We build feed gearboxes for machine tools. A gear that runs free on its shaft has to be locked to that shaft, and let go again, by an electrical signal.
We need an electromagnetic clutch for this place.

1. Torque: carry 180 N m from shaft to gear at 24 V with a warm coil, without slipping.
2. Shifting: the shaft stands still or creeps, with at most 3 r/min difference. The clutch must catch within 5 degrees of creep. Expect 300 shifts a day for ten years.
3. Lost motion inside the engaged clutch: at most 0.3 degrees.
4. Released, the two halves must not touch. Running speed is up to 2,500 r/min.
5. It must let go when the current stops, also under full torque.
6. Supply: 24 V DC, at most 30 W. It must still pull in at 20.4 V with a warm coil.
7. Current arrives through a brush on the frame, 6 mm wide, which presses radially inward and can be adjusted. It returns through shaft and frame.
8. Shaft: 28 mm, with two opposite keyways for 8 x 7 mm keys to DIN 6885. Key length and end shape are open.
9. The steel gear has its own bearing and a 45 mm spigot, 6 mm long, true to the shaft within 0.05 mm. We drill your output side for the gear's bolts and dowels.
10. A spacer of 35 mm outside diameter on the shaft sets the distance between the driving half and the gear. We grind it to your length; the distance then holds within 0.1 mm either way.
11. Room: 110 mm diameter, 50 mm length.
12. Surroundings: splashed gear oil at up to 60 °C.
13. Quantity: 1,500 a year, in batches.

The maker is a power transmission firm with turning, milling, grinding, broaching, presswork, heat treatment and coil winding. It can buy castings, forgings, sintered and moulded pieces, sheet work, plating and standard hardware.

# The design

**Teeth or friction**

I size for 200 N m, a tenth over the brief. The first choice is how the torque crosses from one half to the other.

Friction plates would engage at speed, but nobody asks for that. At the full 110 mm, a magnet might pull with 2.8 kN. In oil, at a friction of 0.08 and a mean radius of 46 mm, each face carries 0.08 x 2,800 x 0.046 = 10 N m, so 180 N m needs 18 faces. Seventeen 1 mm plates, a 26 mm magnet and a 10 mm armature make 53 mm, over the 50 allowed. Wet plates also drag when released. Since the shaft only creeps during a shift, I use two rings of face teeth.

Square dogs would need backlash to drop in, and would bind under load. I take vees that seat on both flanks, which removes play and centres the halves. At 46 mm radius, 200 N m is 4.35 kN round the rim. With flanks at 30 degrees to the axis and a friction of 0.1 (5.7 degrees), the rings part with 4.35 x tan 24.3° = 2.0 kN. At 45 degrees this would be 3.6 kN, too much for the magnet. At 15 degrees, with the same friction where the ring slides, the teeth would stick from about 0.13.

I cut 120 teeth, so a tooth drops in within 3 degrees. Seventy-two would just meet the 5 degrees, but in proportion they mesh 1.5 mm deep against 0.9. The released pole gap then grows from 1.45 to 2.05 mm, which halves the pull when it is weakest.

**Where the torque slides**

The moving ring has to slide while it drives the gear. On a central spline at 24 mm radius, the friction would hold the teeth in: at 0.2 the flanks part with 7.4 N per N m, and the spline resists with 8.3. I put six lugs on the ring's rim instead, in open slots of a drive plate. At 44 mm radius they let go up to a friction of 0.26.

Each lug carries 200 / (6 x 0.0444) = 750 N. Engaged, 5.7 mm of its length still lies in the slot, over about 5.5 mm radially, so the pressure is 24 MPa. Lugs of 11.85 mm in 12 mm slots leave 0.15 mm of play.

The plate is brass C360, 8 mm thick. Brass keeps the flux out of the steel gear, and the customer can drill it. Its 45 mm bore takes the spigot.

**The magnet**

The body is a steel pot with the coil between two poles. I make the poles nearly equal, 1,270 and 1,250 mm² before their edges are broken. The floor has 1,500 mm² where the flux turns outward.

The coil has 18 layers of 37 turns, 666 in all, of 0.355 mm wire. An even number of layers brings both ends out at the rear. The mean turn is 64.7 mm across, so the wire is 135 m long and has 23.6 ohms: 24.4 W at 24 V, and 677 ampere-turns.

Engaged, the poles stay 0.15 mm apart, so that little magnetism holds them after switching off. At 1.6 T the two gaps take 380 ampere-turns and leave the rest for the steel, some 135 with the coil at 100 °C. Some 2,100 mm² face each other, so the pull is 1.6² x 0.0021 / (2 x 4π x 10⁻⁷) = 2.1 kN. Flux through the tooth rings adds to this; I estimate 2.1 to 2.3 kN warm and 2.4 to 2.6 kN cold, still to be tested. The teeth and springs ask for 2.04 kN at 200 N m, even if the lugs' friction gives no help.

Body and armature are mild steel S235, turned from annealed stock, since hard steel would keep more magnetism. The tooth rings are C45 with induction hardened teeth, pressed onto these soft pieces with 0.06 mm of interference. Eight 3 mm spring pins back up the fixed ring. Without the press fit each would carry 200 / 0.042 / 8 = 0.6 kN, against about 3.1 kN in shear.

The moving ring carries torque straight from lugs to teeth, so its three 4 mm pins only hold the armature against the pull: 2,600 / (3 x 12.6) = 69 MPa.

Two square-ended keys, 22 mm long, drive the hub. Counted as one and a half keys, 3 mm high, they press it with 144 MPa. Round ends would leave 14 mm of straight flank and 227 MPa, above the 215 at which S235 may yield in bar this thick.

**Letting go**

Three springs sit in cups in the armature, round shoulder screws that also keep it captive. Each is 1 mm wire, 8 mm outside, with 2.5 active coils: 11.9 N/mm. Compressed from 8.4 to 7.5 mm they give 32 N together, and at 6.2 mm, engaged, 78 N.

Released, the armature rests on the plate with a land only 2.5 mm wide, so that oil holds it less; the delay that remains must be tested with the pull-in. The tips stand 0.4 mm apart, which leaves 0.3 mm at the short end of the spacer's tolerance.

**Getting current to a turning coil**

The brush presses radially, so the slip ring goes round the body and adds no length. It is hardened C45, 96 mm across, and stands 0.5 mm proud of its neighbours. A phenolic laminate sleeve carries it, and a collar closes the seat behind it. A tinned brass tag takes the current inward to the live lead. The other lead is screwed to the body. Both run in channels in the rear face, alike and opposite for balance. Epoxy keeps oil out of the winding.

**Making and assembling it**

At 1,500 a year I turn the main steel and brass pieces from bar and tube. A forging would still need its seats, pocket and holes cut. The teeth are milled on a raised rim, so that the cutter runs out inward. The laminate pieces are turned from tube, and the coil's insulating card is die-cut. Pins, earth screw, lock washer, terminal, wire and resin are bought.

1. Press the fixed ring on, drill through it into the pole, and pin it. Grind the poles level with the teeth's pitch plane.
2. Bond the insulating sleeve. Solder the tag into the slip ring, press this on, and bond the collar.
3. Wind and wrap the coil, lower it in leads first, join the leads and pot. Grind the track true.
4. Press the moving ring onto the armature, ream both together and pin them. Grind the armature's face 0.15 mm behind the pitch plane.
5. Set the plate between the greased lugs, then fit springs and screws with locking compound, and grease the teeth.

**Check against the brief**

Torque: to be tested, once the pull is calculated for a warm coil and the widest pole gap. At the low estimate of 2.1 kN, with no help from the lugs, the teeth hold (2,100 − 78) / 0.451 x 0.046 = 206 N m. At 20.4 V, warm and with the widest pole gap, I estimate 200 N m with the lugs' friction and about 155 without, so full load needs the full voltage.

Once the tips meet, a tooth drops in within 3 degrees; the creep while the magnet pulls in is to be tested, and may take the other 2 degrees, or 0.11 s at 3 r/min. Lost motion is met: 0.15 mm at 47 mm radius is 0.18 degrees of the 0.3 allowed, which leaves 0.09 mm for tolerances and wear. The halves stay apart when released, by 0.3 mm at the short end of the spacer's tolerance, if shims take up the pieces' own. The spacer must hold the gear's face 22.95 mm from the floor of its recess. Balance at 2,500 r/min is to be tested.

Release under torque is met by calculation for oiled surfaces up to a friction of 0.26. Dry, it can stick, so the teeth must be greased at assembly like the lugs. Release without load is to be tested on every pair: I expect 25 to 50 N of residual hold, but poorly annealed steel at the narrowest pole gap could reach about 70 N, close to the springs' 75 at the shortest stroke. The drawings of body and armature must therefore limit their magnetic hardness.

Power is met, with 24.4 W of the 30 allowed. Pull-in is to be tested, and is the tightest point. Across the poles alone I get only 30 N at 20.4 V with a 100 °C coil. With the flux through the tooth tips I estimate 52 N at the widest tip gap, against at most 45 N from springs and weight. That flux must be calculated before manufacture; if it falls short, the coil or the tip gap must change.

The brush is met, with 8.5 mm of flat track for its 6 mm. Shaft, spigot and spacer fit their bores of 28 H7, 45 H7 and 39 mm; the armature clears the spacer by 3.5 mm a side. The size is met, with 96 mm diameter and 45 mm length in a room of 110 by 50.

Coil temperature in 60 °C oil is to be tested; I have assumed 100 °C. So is the life of about a million shifts. The springs work between 230 and 565 MPa.

design.py (build123d, millimetres) builds the pieces and their assembly, and ends with product, the parts list, where each made piece names the folder of its shop programs. Its other words: bodies: what moves as one, the first standing still; joins: how the copies of a body hold; joints: a tree, each at 0 in the pose drawn; after: joints that move first; stops: copies that meet at the end of a range; springs: their two ends; cables: drawn only; order: each copy with the way it comes from, and how far; show: about six seconds of the product at work; stands: false if it is held, hung or bolted down; mounted: what a wall, door or bench holds; spins: how it spins; hosted: borne by the machine named in part_of; part_of: the larger machine; in_place: wound, tied or threaded where it sits; yearly: how many are made in a year; spec: the ratings, loads, sizes and flows of such a product; tolerances: datums, sizes and fits that matter, by piece.

FILE: design.py
"""Slip-ring electromagnetic tooth clutch: 200 N m, 24 V DC, 24 W."""

from math import radians, tan

from build123d import *


OUTSIDE_D = 95
EDGE = 0.3  # broken edges
LEAD_IN = 0.5
ROOT_R = 0.5  # inside corners of the tooth rings
RING_BORE = 84  # of both tooth rings
RING_SEAT = RING_BORE + 0.06  # press fit; bores and seats are ground within 0.01 each
GLUE_PLAY = 0.2  # on the diameter of a bonded seat

# Face teeth: 60 degree vees that seat on both flanks, and so centre the two halves; the tips never reach the roots.
TEETH = 120
MESH_DEPTH = 0.9  # the pitch plane lies half of this under the tips
FLANK_ANGLE = 30  # to the axis; lets go under any load up to a friction of 0.26 on teeth and lugs
RIM_BORE, RIM_H = 89, 2  # raised rim that carries the teeth, so that the cutter runs out
TIP_GAP = 0.4  # released, as set by the machine's spacer and shims
POLE_GAP = 0.15  # engaged; poles and armature are ground last, each within 0.02 from the pitch plane of its fitted ring
STROKE = TIP_GAP + MESH_DEPTH

# Drive plate; the buyer drills it for the bolts and dowels of the gear
PLATE_T = 8
PLATE_BORE = 45  # H7; takes the gear's 45 mm spigot, which is to run true to the shaft within 0.05
LUGS, SLOT_W, SLOT_FLOOR = 6, 12, 41
SCREWS, SCREW_CIRCLE, SCREW_ANGLE = 3, 61, 30
SCREW_D, SCREW_PITCH, SCREW_SINK = 4, 0.7, 5.5  # M4 holes with countersunk mouths

# Armature
ARMATURE_T, ARMATURE_BORE = 10, 42
FLANGE_D = 87  # the tooth ring is pressed home against it
STOP_BORE, STOP_H = 78, 0.3  # only a narrow land meets the plate, so that oil can't hold it there
CUP_D, CUP_DEPTH, CUP_HOLE = 9, 8.5, 6  # counterbores for the springs

# Heights above the magnet's rear face
FIXED_TIPS_Z = 26
PLATE_Z = 37
MOVING_TIPS_Z = FIXED_TIPS_Z + TIP_GAP
ARMATURE_Z = PLATE_Z - ARMATURE_T
POLE_Z = ARMATURE_Z - STROKE - POLE_GAP
FLANGE_T = MOVING_TIPS_Z + RIM_H - ARMATURE_Z

# Moving tooth ring, measured from its tips
RING_CLEAR = 0.3  # under the plate, so that the armature, not its ring, meets the back stop
LUG_DROP, LUG_PLAY = 1, 0.15  # the lugs end short of the gear, and slide even if one side of the armature drops first
MOVING_H = PLATE_Z - RING_CLEAR - MOVING_TIPS_Z
LUG_END = PLATE_Z + PLATE_T - LUG_DROP - MOVING_TIPS_Z
LUG_W = SLOT_W - LUG_PLAY
LUG_R = 0.4  # at the lugs' roots
RING_PINS, RING_PIN_D, RING_PIN_L = 3, 4, 12
RING_PIN_SINK = 4.6  # countersunk mouth
RING_PIN_DEPTH = 13  # from the ring's outside: the armature is drilled through the fitted ring
RING_PIN_PILOT = 3.8  # the drill that goes before the reamer
RING_PIN_Z = ARMATURE_Z + ARMATURE_T / 2

# Fixed tooth ring
FIXED_H = 5
SKIRT_D, SKIRT_H = 88.5, 8  # lengthens the press fit and takes the torque pins
SKIRT_PINS = 8  # with no help from the fit, 200 N m loads each with 0.6 kN of the 3.1 kN that shear it
SKIRT_PIN_D, SKIRT_PIN_L, SKIRT_PIN_WALL = 3, 5, 0.6  # ISO 8752 spring pins
SKIRT_PIN_EDGE = 5  # from the skirt's end
SKIRT_PIN_DEPTH = 5.5  # from the skirt's outside: the pole is drilled through the fitted ring, and stays shut
SHOULDER_Z = FIXED_TIPS_Z - FIXED_H - SKIRT_H
SKIRT_PIN_Z = SHOULDER_Z + SKIRT_PIN_EDGE

# Magnet body
BODY_D = SKIRT_D  # body and skirt make one seat for the insulating ring
SHAFT_D, KEY_W, KEY_DEPTH = 28, 8, 3.3  # 28 H7 bore, keyways for square-ended keys DIN 6885 B 8 x 7 x 22
KEYS, KEY_ANGLE = 2, 90  # counted as one and a half, 3 high, they press the hub with 144 MPa at 200 N m
SPACER_D, SPACER_DEPTH = 39, 3.5  # recess for the shaft's spacer
POCKET_ID, POCKET_OD, POCKET_Z = 56, 74, 9  # leaves poles of 1250 mm2 each, and a floor of 1500
WELLS, WELL_W, WELL_DEPTH, WELL_X = 2, 10, 4, 21  # a channel in the rear face for each lead, alike for balance
LEAD_HOLE, LIVE_HOLE_X, EARTH_HOLE_X = 3, 30, -35  # straight under the winding's first and last turn
EARTH_X, EARTH_TAPPED, EARTH_DRILLED = -WELL_X, 7, 9  # blind hole of the earth screw
EARTH_D, EARTH_PITCH, EARTH_L, PAN_D, PAN_H = 3, 0.5, 6, 5.6, 2.4  # ISO 7045 M3 x 6
LOCK_D, LOCK_T = 7, 0.5  # DIN 137 wave washer
TAG_D, TAG_HOLE, TAG_L, TAG_T, BARREL_D, BARREL_L = 5, 3.2, 10, 0.5, 2, 4  # DIN 46234 3-0.5 ring terminal

# Slip ring, pressed onto the sleeve of the insulating ring; a collar closes the seat behind it
SLIP_D, SLIP_W, SLIP_Z = 96, 9.5, 5
SLIP_BORE = 92
SLIP_SEAT, COLLAR_SEAT = SLIP_BORE + 0.1, SLIP_BORE - GLUE_PLAY
INSULATOR_H, SLEEVE_L = FIXED_TIPS_Z - FIXED_H, SLIP_Z + SLIP_W
INSULATOR_BORE = BODY_D + GLUE_PLAY
INSULATOR_EDGE = 0.8  # chamfers the collar's rim, and clears the root of the skirt
NOTCH_W, NOTCH_H = 8, 10  # in the sleeve, for the live tag

# Live tag: an angle of strip, soldered into the slip ring's bore, with its eye in the middle of the channel
STRIP_W, STRIP_T, STRIP_L, STRIP_H, STRIP_R = 4, 0.46, 8, 7, 0.5
EYE_D, SOLDER_GAP = 1.2, 0.05
EYE_X = STRIP_W / 2 - STRIP_L
STRIP_X, STRIP_Z = SLIP_BORE / 2 - SOLDER_GAP, (WELL_DEPTH - STRIP_T) / 2

WIRE_D, LAYERS, TURNS, COIL_ID = 0.4, 18, 37, 57.5  # wire over its enamel; even layers bring both ends to the rear
PAPER_T, WRAP_ANGLE = 0.5, 357  # the wraps' seams let the resin in
COIL_OD = COIL_ID + 2 * LAYERS * WIRE_D
COIL_H = TURNS * WIRE_D
COIL_Z = POCKET_Z + PAPER_T
PACK_ID, PACK_OD = COIL_ID - 2 * PAPER_T, COIL_OD + 2 * PAPER_T  # the wrapped coil
WASHER_NOTCHES = [(PACK_ID / 2, LIVE_HOLE_X), (-PACK_OD / 2, EARTH_HOLE_X)]  # from the washer's edge to each lead
RESIN_DROP = 0.3  # under the poles and the rear face
LEAD_D, LEAD_BEND = 1.4, 1.5  # stranded lead-outs of 0.5 mm2
LEADS = [(LIVE_HOLE_X, STRIP_X - STRIP_L, WELL_DEPTH / 2),  # x of the hole, then x and z of the tag's tip
         (EARTH_HOLE_X, EARTH_X - TAG_L, WELL_DEPTH - BARREL_D / 2)]

# Spring screws and return springs: 32 N together at rest, and 78 N engaged against 25 to 50 N of residual magnetism
HEAD_D, HEAD_H, DRIVE_W, DRIVE_DEPTH = 8.5, 1.6, 1.2, 0.8
SHANK_D, SHANK_L, THREAD_L, RELIEF_D, RELIEF_W = 5.5, 9, 6, 3, 1.1
SPRING_D, SPRING_WIRE, SPRING_COILS, SPRING_FREE = 8, 1, 2.5, 8.4
SPRING_Z = PLATE_Z - SHANK_L
SPRING_L = ARMATURE_Z + CUP_DEPTH - SPRING_Z

UP = (Align.CENTER, Align.CENTER, Align.MIN)
DOWN = (Align.CENTER, Align.CENTER, Align.MAX)
SCREW_PLACES = PolarLocations(SCREW_CIRCLE / 2, SCREWS, SCREW_ANGLE).locations
WASHER_PLACES = [Pos(Z=POCKET_Z), Pos(Z=COIL_Z + COIL_H)]
LEAD_HOLES = [(LIVE_HOLE_X, 0), (EARTH_HOLE_X, 0)]
FLIP = Rot(X=180)
LIVE_SEAT, EARTH_SEAT = Pos(STRIP_X, 0, STRIP_Z), Pos(EARTH_X, 0, WELL_DEPTH) * FLIP


def ring(bore, outside, height, z=0):
    with BuildPart() as blank:
        with BuildSketch(Plane.XY.offset(z)):
            Circle(outside / 2)
            Circle(bore / 2, mode=Mode.SUBTRACT)
        extrude(amount=height)
    return blank.part


def rims(piece, diameter):
    """The round edges of one diameter, lowest first."""
    circles = piece.edges().filter_by(GeomType.CIRCLE)
    return circles.filter_by(lambda edge: abs(2 * edge.radius - diameter) < 0.001).sort_by(Axis.Z)


def radial(diameter, z, count):
    """Evenly spaced places on a cylinder, each with its z pointing outward."""
    return [Rot(Z=360 * k / count) * Pos(diameter / 2, 0, z) * Rot(Y=90) for k in range(count)]


def root_depth(radius):
    """Of a tooth space, under the tips. It deepens outward, so that tooth and space are equally wide all over the pitch plane."""
    return MESH_DEPTH / 2 + radius * tan(radians(360 / TEETH / 4)) / tan(radians(FLANK_ANGLE))


def tooth_space():
    # The root is as sharp as the cutter's point, where a double-angle cutter would round it
    inner, outer = (Vector(radius, 0, -root_depth(radius)) for radius in (RIM_BORE / 2 - ROOT_R, OUTSIDE_D / 2 + ROOT_R))
    mouth = RIM_H * tan(radians(FLANK_ANGLE))
    with BuildPart() as space:
        with BuildSketch(Plane(inner, x_dir=(0, 1, 0), z_dir=(1, 0, 0))):
            Polygon((0, 0), (mouth, RIM_H), (-mouth, RIM_H), align=None)
        extrude(amount=(outer - inner).length, dir=outer - inner)
    return space.part


def wells():
    """The outline of both lead channels, which run out through the body's rim."""
    with BuildSketch() as outline:
        with PolarLocations(BODY_D / 2, WELLS):
            SlotCenterToCenter(BODY_D - 2 * WELL_X, WELL_W)
    return outline.sketch


def make_magnet_body():
    with BuildPart() as body:
        add(ring(SHAFT_D, BODY_D, SHOULDER_Z))
        add(ring(SHAFT_D, RING_SEAT, POLE_Z))
        with Locations((0, 0, POLE_Z)):
            Hole(SPACER_D / 2, SPACER_DEPTH)
        chamfer([*rims(body, SHAFT_D), rims(body, BODY_D)[0], rims(body, RING_SEAT)[-1], rims(body, SPACER_D)[-1]], LEAD_IN)
        add(ring(POCKET_ID, POCKET_OD, POLE_Z, POCKET_Z), mode=Mode.SUBTRACT)
        with BuildSketch(), PolarLocations(0, KEYS, KEY_ANGLE):
            Rectangle(SHAFT_D / 2 + KEY_DEPTH, KEY_W, align=(Align.MIN, Align.CENTER))
        extrude(amount=POLE_Z, mode=Mode.SUBTRACT)
        extrude(wells(), WELL_DEPTH, mode=Mode.SUBTRACT)
        with Locations((EARTH_X, 0, WELL_DEPTH)):
            Hole(EARTH_D / 2, EARTH_TAPPED)
            Hole((EARTH_D - EARTH_PITCH) / 2, EARTH_DRILLED)
        with Locations(LEAD_HOLES):
            Hole(LEAD_HOLE / 2)
        with Locations(radial(SKIRT_D, SKIRT_PIN_Z, SKIRT_PINS)):
            Hole(SKIRT_PIN_D / 2, SKIRT_PIN_DEPTH)
    return body.part


def make_fixed_tooth_ring():
    with BuildPart() as fixed:
        add(ring(RING_BORE, OUTSIDE_D, -FIXED_H))
        add(ring(RING_BORE, SKIRT_D, -SKIRT_H, -FIXED_H))
        chamfer(rims(fixed, RING_BORE)[0], LEAD_IN)
        chamfer(rims(fixed, SKIRT_D)[0], EDGE)
        fillet(rims(fixed, SKIRT_D)[-1], ROOT_R)
        Hole(RIM_BORE / 2, RIM_H)
        fillet(rims(fixed, RIM_BORE)[-2], ROOT_R)
        with Locations(radial(SKIRT_D, SKIRT_PIN_Z - FIXED_TIPS_Z, SKIRT_PINS)):
            Hole(SKIRT_PIN_D / 2, SKIRT_PIN_DEPTH)
        with PolarLocations(0, TEETH):
            add(tooth_space(), mode=Mode.SUBTRACT)
    return fixed.part


def make_moving_tooth_ring():
    with BuildPart() as moving:
        add(ring(RING_BORE, OUTSIDE_D, -LUG_END))
        Hole(RIM_BORE / 2, RIM_H)
        chamfer(rims(moving, OUTSIDE_D)[0], EDGE)
        chamfer(rims(moving, RING_BORE)[-1], LEAD_IN)
        fillet(rims(moving, RIM_BORE)[0], ROOT_R)
        with BuildSketch(Plane.XY.offset(-MOVING_H)):  # the rim goes, but for the lugs
            Circle(OUTSIDE_D)
            with PolarLocations(OUTSIDE_D / 2, LUGS):
                Rectangle(2 * LUG_W, LUG_W, mode=Mode.SUBTRACT)
        extrude(amount=-PLATE_T, mode=Mode.SUBTRACT)
        fillet(moving.edges().filter_by(GeomType.LINE).filter_by(Plane.XY).group_by(Axis.Z)[-1], LUG_R)
        with Locations(radial(OUTSIDE_D, MOVING_TIPS_Z - RING_PIN_Z, RING_PINS)):
            CounterSinkHole(RING_PIN_D / 2, RING_PIN_SINK / 2, RING_PIN_L, counter_sink_angle=90)
        with PolarLocations(0, TEETH):
            add(tooth_space(), mode=Mode.SUBTRACT)
    return moving.part


def make_armature():
    with BuildPart() as armature:
        add(ring(ARMATURE_BORE, RING_SEAT, ARMATURE_T))
        add(ring(ARMATURE_BORE, FLANGE_D, FLANGE_T))
        with Locations((0, 0, ARMATURE_T)):
            Hole(STOP_BORE / 2, STOP_H)
        chamfer([*rims(armature, ARMATURE_BORE), rims(armature, RING_SEAT)[-1]], LEAD_IN)
        chamfer(rims(armature, FLANGE_D)[0], EDGE)
        with Locations([place * FLIP for place in SCREW_PLACES]):
            CounterBoreHole(CUP_HOLE / 2, CUP_D / 2, CUP_DEPTH)
        with Locations(radial(OUTSIDE_D, RING_PIN_Z - ARMATURE_Z, RING_PINS)):
            Hole(RING_PIN_D / 2, RING_PIN_DEPTH)
    return armature.part


def make_drive_plate():
    with BuildPart() as plate:
        add(ring(PLATE_BORE, OUTSIDE_D, PLATE_T))
        chamfer(plate.edges().filter_by(GeomType.CIRCLE), EDGE)
        with BuildSketch(), PolarLocations(SLOT_FLOOR, LUGS):
            Rectangle(SLOT_W, SLOT_W, align=(Align.MIN, Align.CENTER))
        extrude(amount=PLATE_T, mode=Mode.SUBTRACT)
        with Locations((0, 0, PLATE_T)), Locations(SCREW_PLACES):
            CounterSinkHole(SCREW_D / 2, SCREW_SINK / 2, counter_sink_angle=90)
    return plate.part


def make_slip_ring():
    with BuildPart() as slip:
        add(ring(SLIP_BORE, SLIP_D, SLIP_W))
        chamfer(rims(slip, SLIP_D), LEAD_IN)
        chamfer(rims(slip, SLIP_BORE), EDGE)
    return slip.part


def notch():
    with BuildSketch() as outline:
        Rectangle(OUTSIDE_D, NOTCH_W, align=(Align.MIN, Align.CENTER))
    return outline.sketch


def make_insulating_ring():
    with BuildPart() as insulator:
        with BuildSketch(Plane.XZ):
            Polygon((INSULATOR_BORE / 2, 0), (COLLAR_SEAT / 2, 0), (COLLAR_SEAT / 2, SLIP_Z), (SLIP_SEAT / 2, SLIP_Z + LEAD_IN),
                    (SLIP_SEAT / 2, SLEEVE_L), (OUTSIDE_D / 2, SLEEVE_L), (OUTSIDE_D / 2, INSULATOR_H),
                    (INSULATOR_BORE / 2, INSULATOR_H), align=None)
        revolve()
        chamfer(rims(insulator, INSULATOR_BORE)[-1], INSULATOR_EDGE)
        extrude(notch(), NOTCH_H, mode=Mode.SUBTRACT)
    return insulator.part


def make_insulating_collar():
    with BuildPart() as collar:
        add(ring(SLIP_BORE, OUTSIDE_D, SLIP_Z))
        chamfer(rims(collar, OUTSIDE_D)[0], INSULATOR_EDGE)
    return collar.part


def make_live_tag():
    """The origin lies on the outside corner of the angle."""
    with BuildPart() as tag:
        with BuildSketch(Plane.XZ) as section:
            Polygon((0, 0), (0, STRIP_H), (-STRIP_T, STRIP_H), (-STRIP_T, STRIP_T), (-STRIP_L, STRIP_T), (-STRIP_L, 0), align=None)
            for inset in (0, STRIP_T):
                fillet(section.vertices().sort_by_distance((-inset, inset))[0], STRIP_R + STRIP_T - inset)
        extrude(amount=STRIP_W / 2, both=True)
        with Locations((EYE_X, 0)):
            Hole(EYE_D / 2)
    return tag.part


def make_coil():
    # The turns are drawn as one ring
    return ring(COIL_ID, COIL_OD, COIL_H)


def make_coil_washer():
    with BuildPart() as washer:
        add(ring(PACK_ID, PACK_OD, PAPER_T))
        with BuildSketch():
            for edge, lead in WASHER_NOTCHES:
                SlotCenterPoint((edge, 0), (lead, 0), LEAD_HOLE)
        extrude(amount=PAPER_T, mode=Mode.SUBTRACT)
    return washer.part


def wrap(bore):
    with BuildPart() as strip:
        with BuildSketch(Plane.XZ), Locations((bore / 2, 0)):
            Rectangle(PAPER_T, COIL_H, align=Align.MIN)
        revolve(revolution_arc=WRAP_ANGLE)
    return strip.part


def make_inner_wrap():
    return wrap(PACK_ID)


def make_outer_wrap():
    return wrap(COIL_OD)


def lead_out(x, end, z):
    """A lead comes straight down from the winding, and bends along its channel to the tag."""
    with BuildPart() as lead:
        with BuildLine(Plane.XZ):
            FilletPolyline((x, COIL_Z), (x, z), (end, z), radius=LEAD_BEND)
        with BuildSketch(Plane.XY.offset(COIL_Z)), Locations((x, 0)):
            Circle(LEAD_D / 2)
        sweep()
    return lead.part


def make_potting():
    """Thickened resin first fills the channels, where it beds the joints and stops both holes; then the pocket is poured."""
    with BuildPart() as potting:
        extrude(notch(), NOTCH_H)
        Hole(BODY_D / 2)
        add(ring(SHAFT_D, COLLAR_SEAT, NOTCH_H, RESIN_DROP), mode=Mode.INTERSECT)
        with BuildSketch(Plane.XY.offset(WELL_DEPTH)):
            add(wells())
            Circle(BODY_D / 2, mode=Mode.INTERSECT)
        extrude(amount=RESIN_DROP - WELL_DEPTH)
        with Locations((0, 0, WELL_DEPTH)), Locations(LEAD_HOLES):
            Cylinder(LEAD_HOLE / 2, POCKET_Z - WELL_DEPTH, align=UP)
        add(ring(POCKET_ID, POCKET_OD, POLE_Z - RESIN_DROP - POCKET_Z, POCKET_Z))
        add(ring(PACK_ID, PACK_OD, COIL_H, COIL_Z), mode=Mode.SUBTRACT)
        with Locations(WASHER_PLACES):
            add(make_coil_washer(), mode=Mode.SUBTRACT)
        add([lead_out(*way) for way in LEADS], mode=Mode.SUBTRACT)
        with Locations(LIVE_SEAT):
            add(make_live_tag(), mode=Mode.SUBTRACT)
            with Locations((EYE_X, 0)):  # the lead's end and its solder fill the eye
                Cylinder(EYE_D / 2, STRIP_T, align=UP, mode=Mode.SUBTRACT)
        with Locations(EARTH_SEAT):
            Cylinder(LOCK_D / 2, TAG_T + LOCK_T, align=UP, mode=Mode.SUBTRACT)
            add([make_earth_tag(), Pos(Z=TAG_T + LOCK_T) * make_earth_screw()], mode=Mode.SUBTRACT)
    return potting.part


def make_spring_screw():
    """The shoulder, at z = 0, is tightened against the drive plate and so sets the spring's preload."""
    with BuildPart() as screw:
        Cylinder(SHANK_D / 2, SHANK_L, align=DOWN)
        with Locations((0, 0, -SHANK_L)):
            Cylinder(HEAD_D / 2, HEAD_H, align=DOWN)
        Cylinder(SCREW_D / 2, THREAD_L, align=UP)
        add(ring(RELIEF_D, SCREW_D, RELIEF_W), mode=Mode.SUBTRACT)
        chamfer(rims(screw, SCREW_D)[-1], LEAD_IN)
        with Locations((0, 0, -SHANK_L - HEAD_H)):
            Box(HEAD_D, DRIVE_W, DRIVE_DEPTH, align=UP, mode=Mode.SUBTRACT)
    return screw.part


def make_return_spring():
    # The coils are drawn as a tube
    return ring(SPRING_D - 2 * SPRING_WIRE, SPRING_D, SPRING_L)


def dowel(diameter, length):
    with BuildPart() as pin:
        Cylinder(diameter / 2, length, align=UP)
        chamfer(rims(pin, diameter), diameter / 10)
    return pin.part


def make_ring_pin():
    # The ridges that bite into the hole are left off
    return dowel(RING_PIN_D, RING_PIN_L)


def make_skirt_pin():
    # The slit, which closes in the hole, is left off
    with BuildPart() as pin:
        add(dowel(SKIRT_PIN_D, SKIRT_PIN_L))
        Hole(SKIRT_PIN_D / 2 - SKIRT_PIN_WALL)
    return pin.part


def make_earth_screw():
    # The cross recess is left off
    with BuildPart() as screw:
        Cylinder(PAN_D / 2, PAN_H, align=UP)
        fillet(rims(screw, PAN_D)[-1], PAN_H / 2)
        Cylinder(EARTH_D / 2, EARTH_L, align=DOWN)
    return screw.part


def make_lock_washer():
    return ring(TAG_HOLE, LOCK_D, LOCK_T)  # pressed flat by the screw


def make_earth_tag():
    with BuildPart() as tag:
        with BuildSketch():
            Circle(TAG_D / 2)
            Rectangle(TAG_L - BARREL_L, BARREL_D, align=(Align.MAX, Align.CENTER))
        extrude(amount=TAG_T)
        Hole(TAG_HOLE / 2)
        with BuildSketch(Plane.YZ.offset(-TAG_L)), Locations((0, BARREL_D / 2)):
            Circle(BARREL_D / 2)
            Circle(BARREL_D / 2 - TAG_T, mode=Mode.SUBTRACT)
        extrude(amount=BARREL_L)
    return tag.part


CREEP = 360 / TEETH / 4
DRIVEN, DRIVER = Rot(Z=-90), Rot(Z=-90 + CREEP)

if __name__ == "__main__":
    washer, screw, spring = make_coil_washer(), make_spring_screw(), make_return_spring()
    ring_pin, skirt_pin = make_ring_pin(), make_skirt_pin()
    assembly = Compound(children=[
        DRIVER * make_magnet_body(),  # Magnet body-1
        DRIVER * Pos(Z=FIXED_TIPS_Z) * make_fixed_tooth_ring(),  # Fixed tooth ring-1
        *[DRIVER * place * skirt_pin for place in radial(SKIRT_D - 2 * SKIRT_PIN_L, SKIRT_PIN_Z, SKIRT_PINS)],  # Skirt pin
        DRIVER * make_insulating_ring(),  # Insulating ring-1
        DRIVER * Pos(Z=SLIP_Z) * make_slip_ring(),  # Slip ring-1
        DRIVER * LIVE_SEAT * make_live_tag(),  # Live tag-1
        DRIVER * make_insulating_collar(),  # Insulating collar-1
        DRIVER * Pos(Z=COIL_Z) * make_coil(),  # Coil-1
        *[DRIVER * place * washer for place in WASHER_PLACES],  # Coil washer
        DRIVER * Pos(Z=COIL_Z) * make_inner_wrap(),  # Inner wrap-1
        DRIVER * Pos(Z=COIL_Z) * make_outer_wrap(),  # Outer wrap-1
        DRIVER * make_potting(),  # Potting-1
        DRIVER * EARTH_SEAT * make_earth_tag(),  # Earth tag-1
        DRIVER * EARTH_SEAT * Pos(Z=TAG_T) * make_lock_washer(),  # Lock washer-1
        DRIVER * EARTH_SEAT * Pos(Z=TAG_T + LOCK_T) * make_earth_screw(),  # Earth screw-1
        DRIVEN * Pos(Z=ARMATURE_Z) * make_armature(),  # Armature-1
        DRIVEN * Pos(Z=MOVING_TIPS_Z) * FLIP * make_moving_tooth_ring(),  # Moving tooth ring-1
        *[DRIVEN * place * ring_pin for place in radial(OUTSIDE_D - 2 * RING_PIN_L, RING_PIN_Z, RING_PINS)],  # Ring pin
        DRIVEN * Pos(Z=PLATE_Z) * make_drive_plate(),  # Drive plate-1
        *[DRIVEN * Pos(Z=PLATE_Z) * place * screw for place in SCREW_PLACES],  # Spring screw
        *[DRIVEN * Pos(Z=SPRING_Z) * place * spring for place in SCREW_PLACES],  # Return spring
    ])


def copies(name, count):
    return [f"{name}-{k + 1}" for k in range(count)]


def point(place, x=0, z=0):
    return (place * Pos(x, 0, z)).position


def pinning(pins, half):
    """Each pin is driven in from outside, once its hole has been drilled on through the fitted ring."""
    return [{"put": [pin], "from": point(half * Rot(Z=360 * k / len(pins)), 1), "travel": 20} for k, pin in enumerate(pins)]


def lead_way(x, end, z):
    along = point(DRIVER, 1)
    return [["magnet", point(DRIVER, x, COIL_Z), BELOW], ["magnet", point(DRIVER, x, z + LEAD_BEND), BELOW],
            ["magnet", point(DRIVER, x + LEAD_BEND, z), along], ["magnet", point(DRIVER, end, z), along]]


screws, springs = copies("Spring screw", SCREWS), copies("Return spring", SCREWS)
ring_pins, skirt_pins = copies("Ring pin", RING_PINS), copies("Skirt pin", SKIRT_PINS)
papers = ["Inner wrap-1", "Outer wrap-1", "Coil washer-1", "Coil washer-2"]
ABOVE, BELOW = [0, 0, 1], [0, 0, -1]
FREE_CUTTING = "free-cutting steel 11SMnPb30"

product = {
    "name": "Electromagnetic tooth clutch",
    "yearly": 1500,
    "part_of": "machine tool feed gearbox",  # has shaft, gear, bearing, oil, guard, brush, and 24 V with fuse, switch and varistor
    "pieces": {
        "Magnet body": {"folder": "magnet_body", "material": "mild steel S235", "finish": "steel"},
        "Fixed tooth ring": {"folder": "fixed_tooth_ring", "material": "steel C45", "finish": "blackened steel"},
        "Moving tooth ring": {"folder": "moving_tooth_ring", "material": "steel C45", "finish": "blackened steel"},
        "Armature": {"folder": "armature", "material": "mild steel S235", "finish": "steel"},
        "Drive plate": {"folder": "drive_plate", "material": "brass C360", "finish": "brass", "threads": [
            {"male": False, "d": SCREW_D, "pitch": SCREW_PITCH, "from": point(place), "to": point(place, z=PLATE_T)}
            for place in SCREW_PLACES]},
        "Slip ring": {"folder": "slip_ring", "material": "steel C45", "finish": "steel"},
        "Live tag": {"folder": "live_tag", "material": "brass C260", "finish": "tin"},
        "Insulating ring": {"folder": "insulating_ring", "material": "phenolic laminate", "finish": "#4f4130 plastic"},
        "Insulating collar": {"folder": "insulating_collar", "material": "phenolic laminate", "finish": "#4f4130 plastic"},
        "Coil washer": {"folder": "coil_washer", "material": "card", "finish": "card"},
        "Inner wrap": {"folder": "inner_wrap", "material": "card", "finish": "card"},
        "Outer wrap": {"folder": "outer_wrap", "material": "card", "finish": "card"},
        "Spring screw": {"folder": "spring_screw", "material": FREE_CUTTING, "finish": "blackened steel",
                         "threads": [{"male": True, "d": SCREW_D, "pitch": SCREW_PITCH, "from": [0, 0, RELIEF_W], "to": [0, 0, THREAD_L]}]},
        "Return spring": {"folder": "return_spring", "material": "spring steel", "finish": "steel"},
        "Coil": {"bought": "self-bonding enamelled copper wire, class F, 0.355 mm x 140 m, wound at assembly to a coil 24 V 24 W, "
                           "with two stranded lead-outs of 0.5 mm2 soldered on",
                 "material": "copper", "finish": "copper", "grams": 125},
        "Potting": {"bought": "epoxy potting resin, class F", "material": "epoxy resin", "finish": "#3a2a1c plastic", "grams": 9},
        "Ring pin": {"bought": f"grooved pin DIN 1473 {RING_PIN_D}x{RING_PIN_L}", "material": FREE_CUTTING, "finish": "blackened steel"},
        "Skirt pin": {"bought": f"spring pin ISO 8752 {SKIRT_PIN_D}x{SKIRT_PIN_L}", "material": "spring steel", "finish": "steel"},
        "Earth screw": {"bought": f"ISO7045 M{EARTH_D}x{EARTH_L}"},
        "Lock washer": {"bought": f"DIN137 M{EARTH_D}"},
        "Earth tag": {"bought": "crimp ring terminal DIN 46234 3-0.5, tinned", "material": "copper", "finish": "tin"},
    },
    "bodies": {
        "magnet": ["Magnet body-1", "Fixed tooth ring-1", *skirt_pins, "Insulating ring-1", "Slip ring-1", "Insulating collar-1",
                   "Coil-1", *papers, "Potting-1", "Live tag-1", "Earth tag-1", "Lock washer-1", "Earth screw-1"],
        "plate": ["Drive plate-1", *screws, *springs],
        "armature": ["Armature-1", "Moving tooth ring-1", *ring_pins],
    },
    "joins": [
        ["Fixed tooth ring-1", "Magnet body-1", "press"],
        *[[pin, seat, "press"] for pin in skirt_pins for seat in ("Fixed tooth ring-1", "Magnet body-1")],
        ["Insulating ring-1", "Magnet body-1", "glue"],
        ["Live tag-1", "Slip ring-1", "solder"],  # soft solder, which leaves the track hard
        ["Slip ring-1", "Insulating ring-1", "press"],
        ["Insulating collar-1", "Insulating ring-1", "glue"],
        *[[paper, "Coil-1", "glue"] for paper in papers],  # baked onto the wire's bonding coat
        *[["Potting-1", wetted, "glue"] for wetted in ("Magnet body-1", "Coil-1", *papers)],
        ["Moving tooth ring-1", "Armature-1", "press"],
        *[[pin, seat, "press"] for pin in ring_pins for seat in ("Moving tooth ring-1", "Armature-1")],
        *[[screw, "Drive plate-1", "glue"] for screw in screws],  # the threads hold; the glue is their locking compound
    ],
    "tolerances": {"together": [["Moving tooth ring", "Armature"]]},  # the armature's pin holes are reamed through those of its fitted ring
    "joints": [
        # The plate turns on the gear's bearing, on the magnet's shaft, and only while released
        {"name": "gear", "type": "hinge", "on": "magnet", "moves": "plate", "at": [0, 0, PLATE_Z], "axis": ABOVE, "hosted": True},
        {"name": "engage", "type": "slide", "on": "plate", "moves": "armature", "at": [0, 0, PLATE_Z], "axis": BELOW,
         "range": [0, STROKE], "after": {"gear": -CREEP}},  # the teeth drop in here or at any whole pitch from here
    ],
    "spins": {"axis": ABOVE, "at": [0, 0, 0]},
    "stands": False,
    "mounted": ["Magnet body-1", "Drive plate-1"],  # keyed to the shaft and bolted to the gear, which both turn
    "stops": [
        {"joint": "engage", "at": 0, "between": ["Armature-1", "Drive plate-1"]},
        {"joint": "engage", "at": STROKE, "between": ["Moving tooth ring-1", "Fixed tooth ring-1"]},
    ],
    "springs": [{"copy": copy, "from": ["plate", point(DRIVEN * place, z=SPRING_Z)],
                 "to": ["armature", point(DRIVEN * place, z=SPRING_Z + SPRING_L)]} for copy, place in zip(springs, SCREW_PLACES)],
    # Current: brush, slip ring, live tag, live lead, coil, earth lead, earth tag, magnet body, and back through shaft and frame
    # The winding's ends are stripped, soldered to the lead-outs and sleeved; these splices lie potted in the two holes
    # The live lead is soldered into the eye of its tag, and the earth lead is crimped and soldered in its barrel
    "cables": [{"d": LEAD_D, "finish": f"{colour} plastic", "through": lead_way(*way)} for colour, way in zip(("red", "black"), LEADS)],
    "order": [
        {"put": ["Magnet body-1"]},
        {"put": ["Fixed tooth ring-1"], "from": ABOVE, "travel": 20},
        *pinning(skirt_pins, DRIVER),
        # The notch goes over the live channel; the glue cures first, so that the body backs the slip ring's fit
        {"put": ["Insulating ring-1"], "from": BELOW, "travel": 30},
        {"group": "collector", "steps": [
            {"put": ["Slip ring-1"]},
            {"put": ["Live tag-1"], "from": BELOW, "travel": 10}]},
        {"put": ["@collector"], "from": BELOW, "travel": 30},
        {"put": ["Insulating collar-1"], "from": BELOW, "travel": 40},
        {"group": "winding", "steps": [  # on a mandrel
            {"put": ["Inner wrap-1"]},
            {"put": ["Coil washer-1"], "from": BELOW, "travel": 10},
            {"put": ["Coil-1"], "in_place": "wound"},
            {"put": ["Outer wrap-1"], "from": ABOVE, "travel": 20},  # not slid on but wrapped round
            {"put": ["Coil washer-2"], "from": ABOVE, "travel": 30}]},
        {"put": ["@winding"], "from": ABOVE, "travel": 55},  # leads first; they are cut to length and joined in the open channels
        {"put": ["Earth tag-1"], "from": BELOW, "travel": 10},
        {"put": ["Lock washer-1"], "from": BELOW, "travel": 10},
        {"put": ["Earth screw-1"], "from": BELOW, "travel": 15},
        {"put": ["Potting-1"], "in_place": "poured"},
        {"group": "armature half", "steps": [
            {"put": ["Armature-1"]},
            {"put": ["Moving tooth ring-1"], "from": ABOVE, "travel": 20},
            *pinning(ring_pins, DRIVEN),
            {"put": ["Drive plate-1"], "from": ABOVE, "travel": 40},
            {"put": springs, "from": BELOW, "travel": 15},
            {"put": screws, "from": BELOW, "travel": 30}]},
        {"put": ["@armature half"], "from": ABOVE, "travel": 120},
    ],
    "show": [
        {"move": {"spin": 24 + CREEP, "gear": -24 - CREEP}, "seconds": 1.3},
        {"move": {"engage": STROKE}, "seconds": 0.6},
        {"move": {"spin": 264 + CREEP}, "seconds": 2.4},
        {"move": {"engage": 0}, "seconds": 0.6},
        {"move": {"spin": 288, "gear": -48}, "seconds": 1.3},
    ],
    "spec": {"volts": 24, "watts": 24, "size": [SLIP_D, SLIP_D, PLATE_Z + PLATE_T], "grams": 1800,
             "loads": [{"joint": "gear", "newton_metres": 200},  # only while engaged
                       {"on": "Armature-1", "newtons": 2600, "way": BELOW}]},  # the pull when engaged is spread round both poles
}
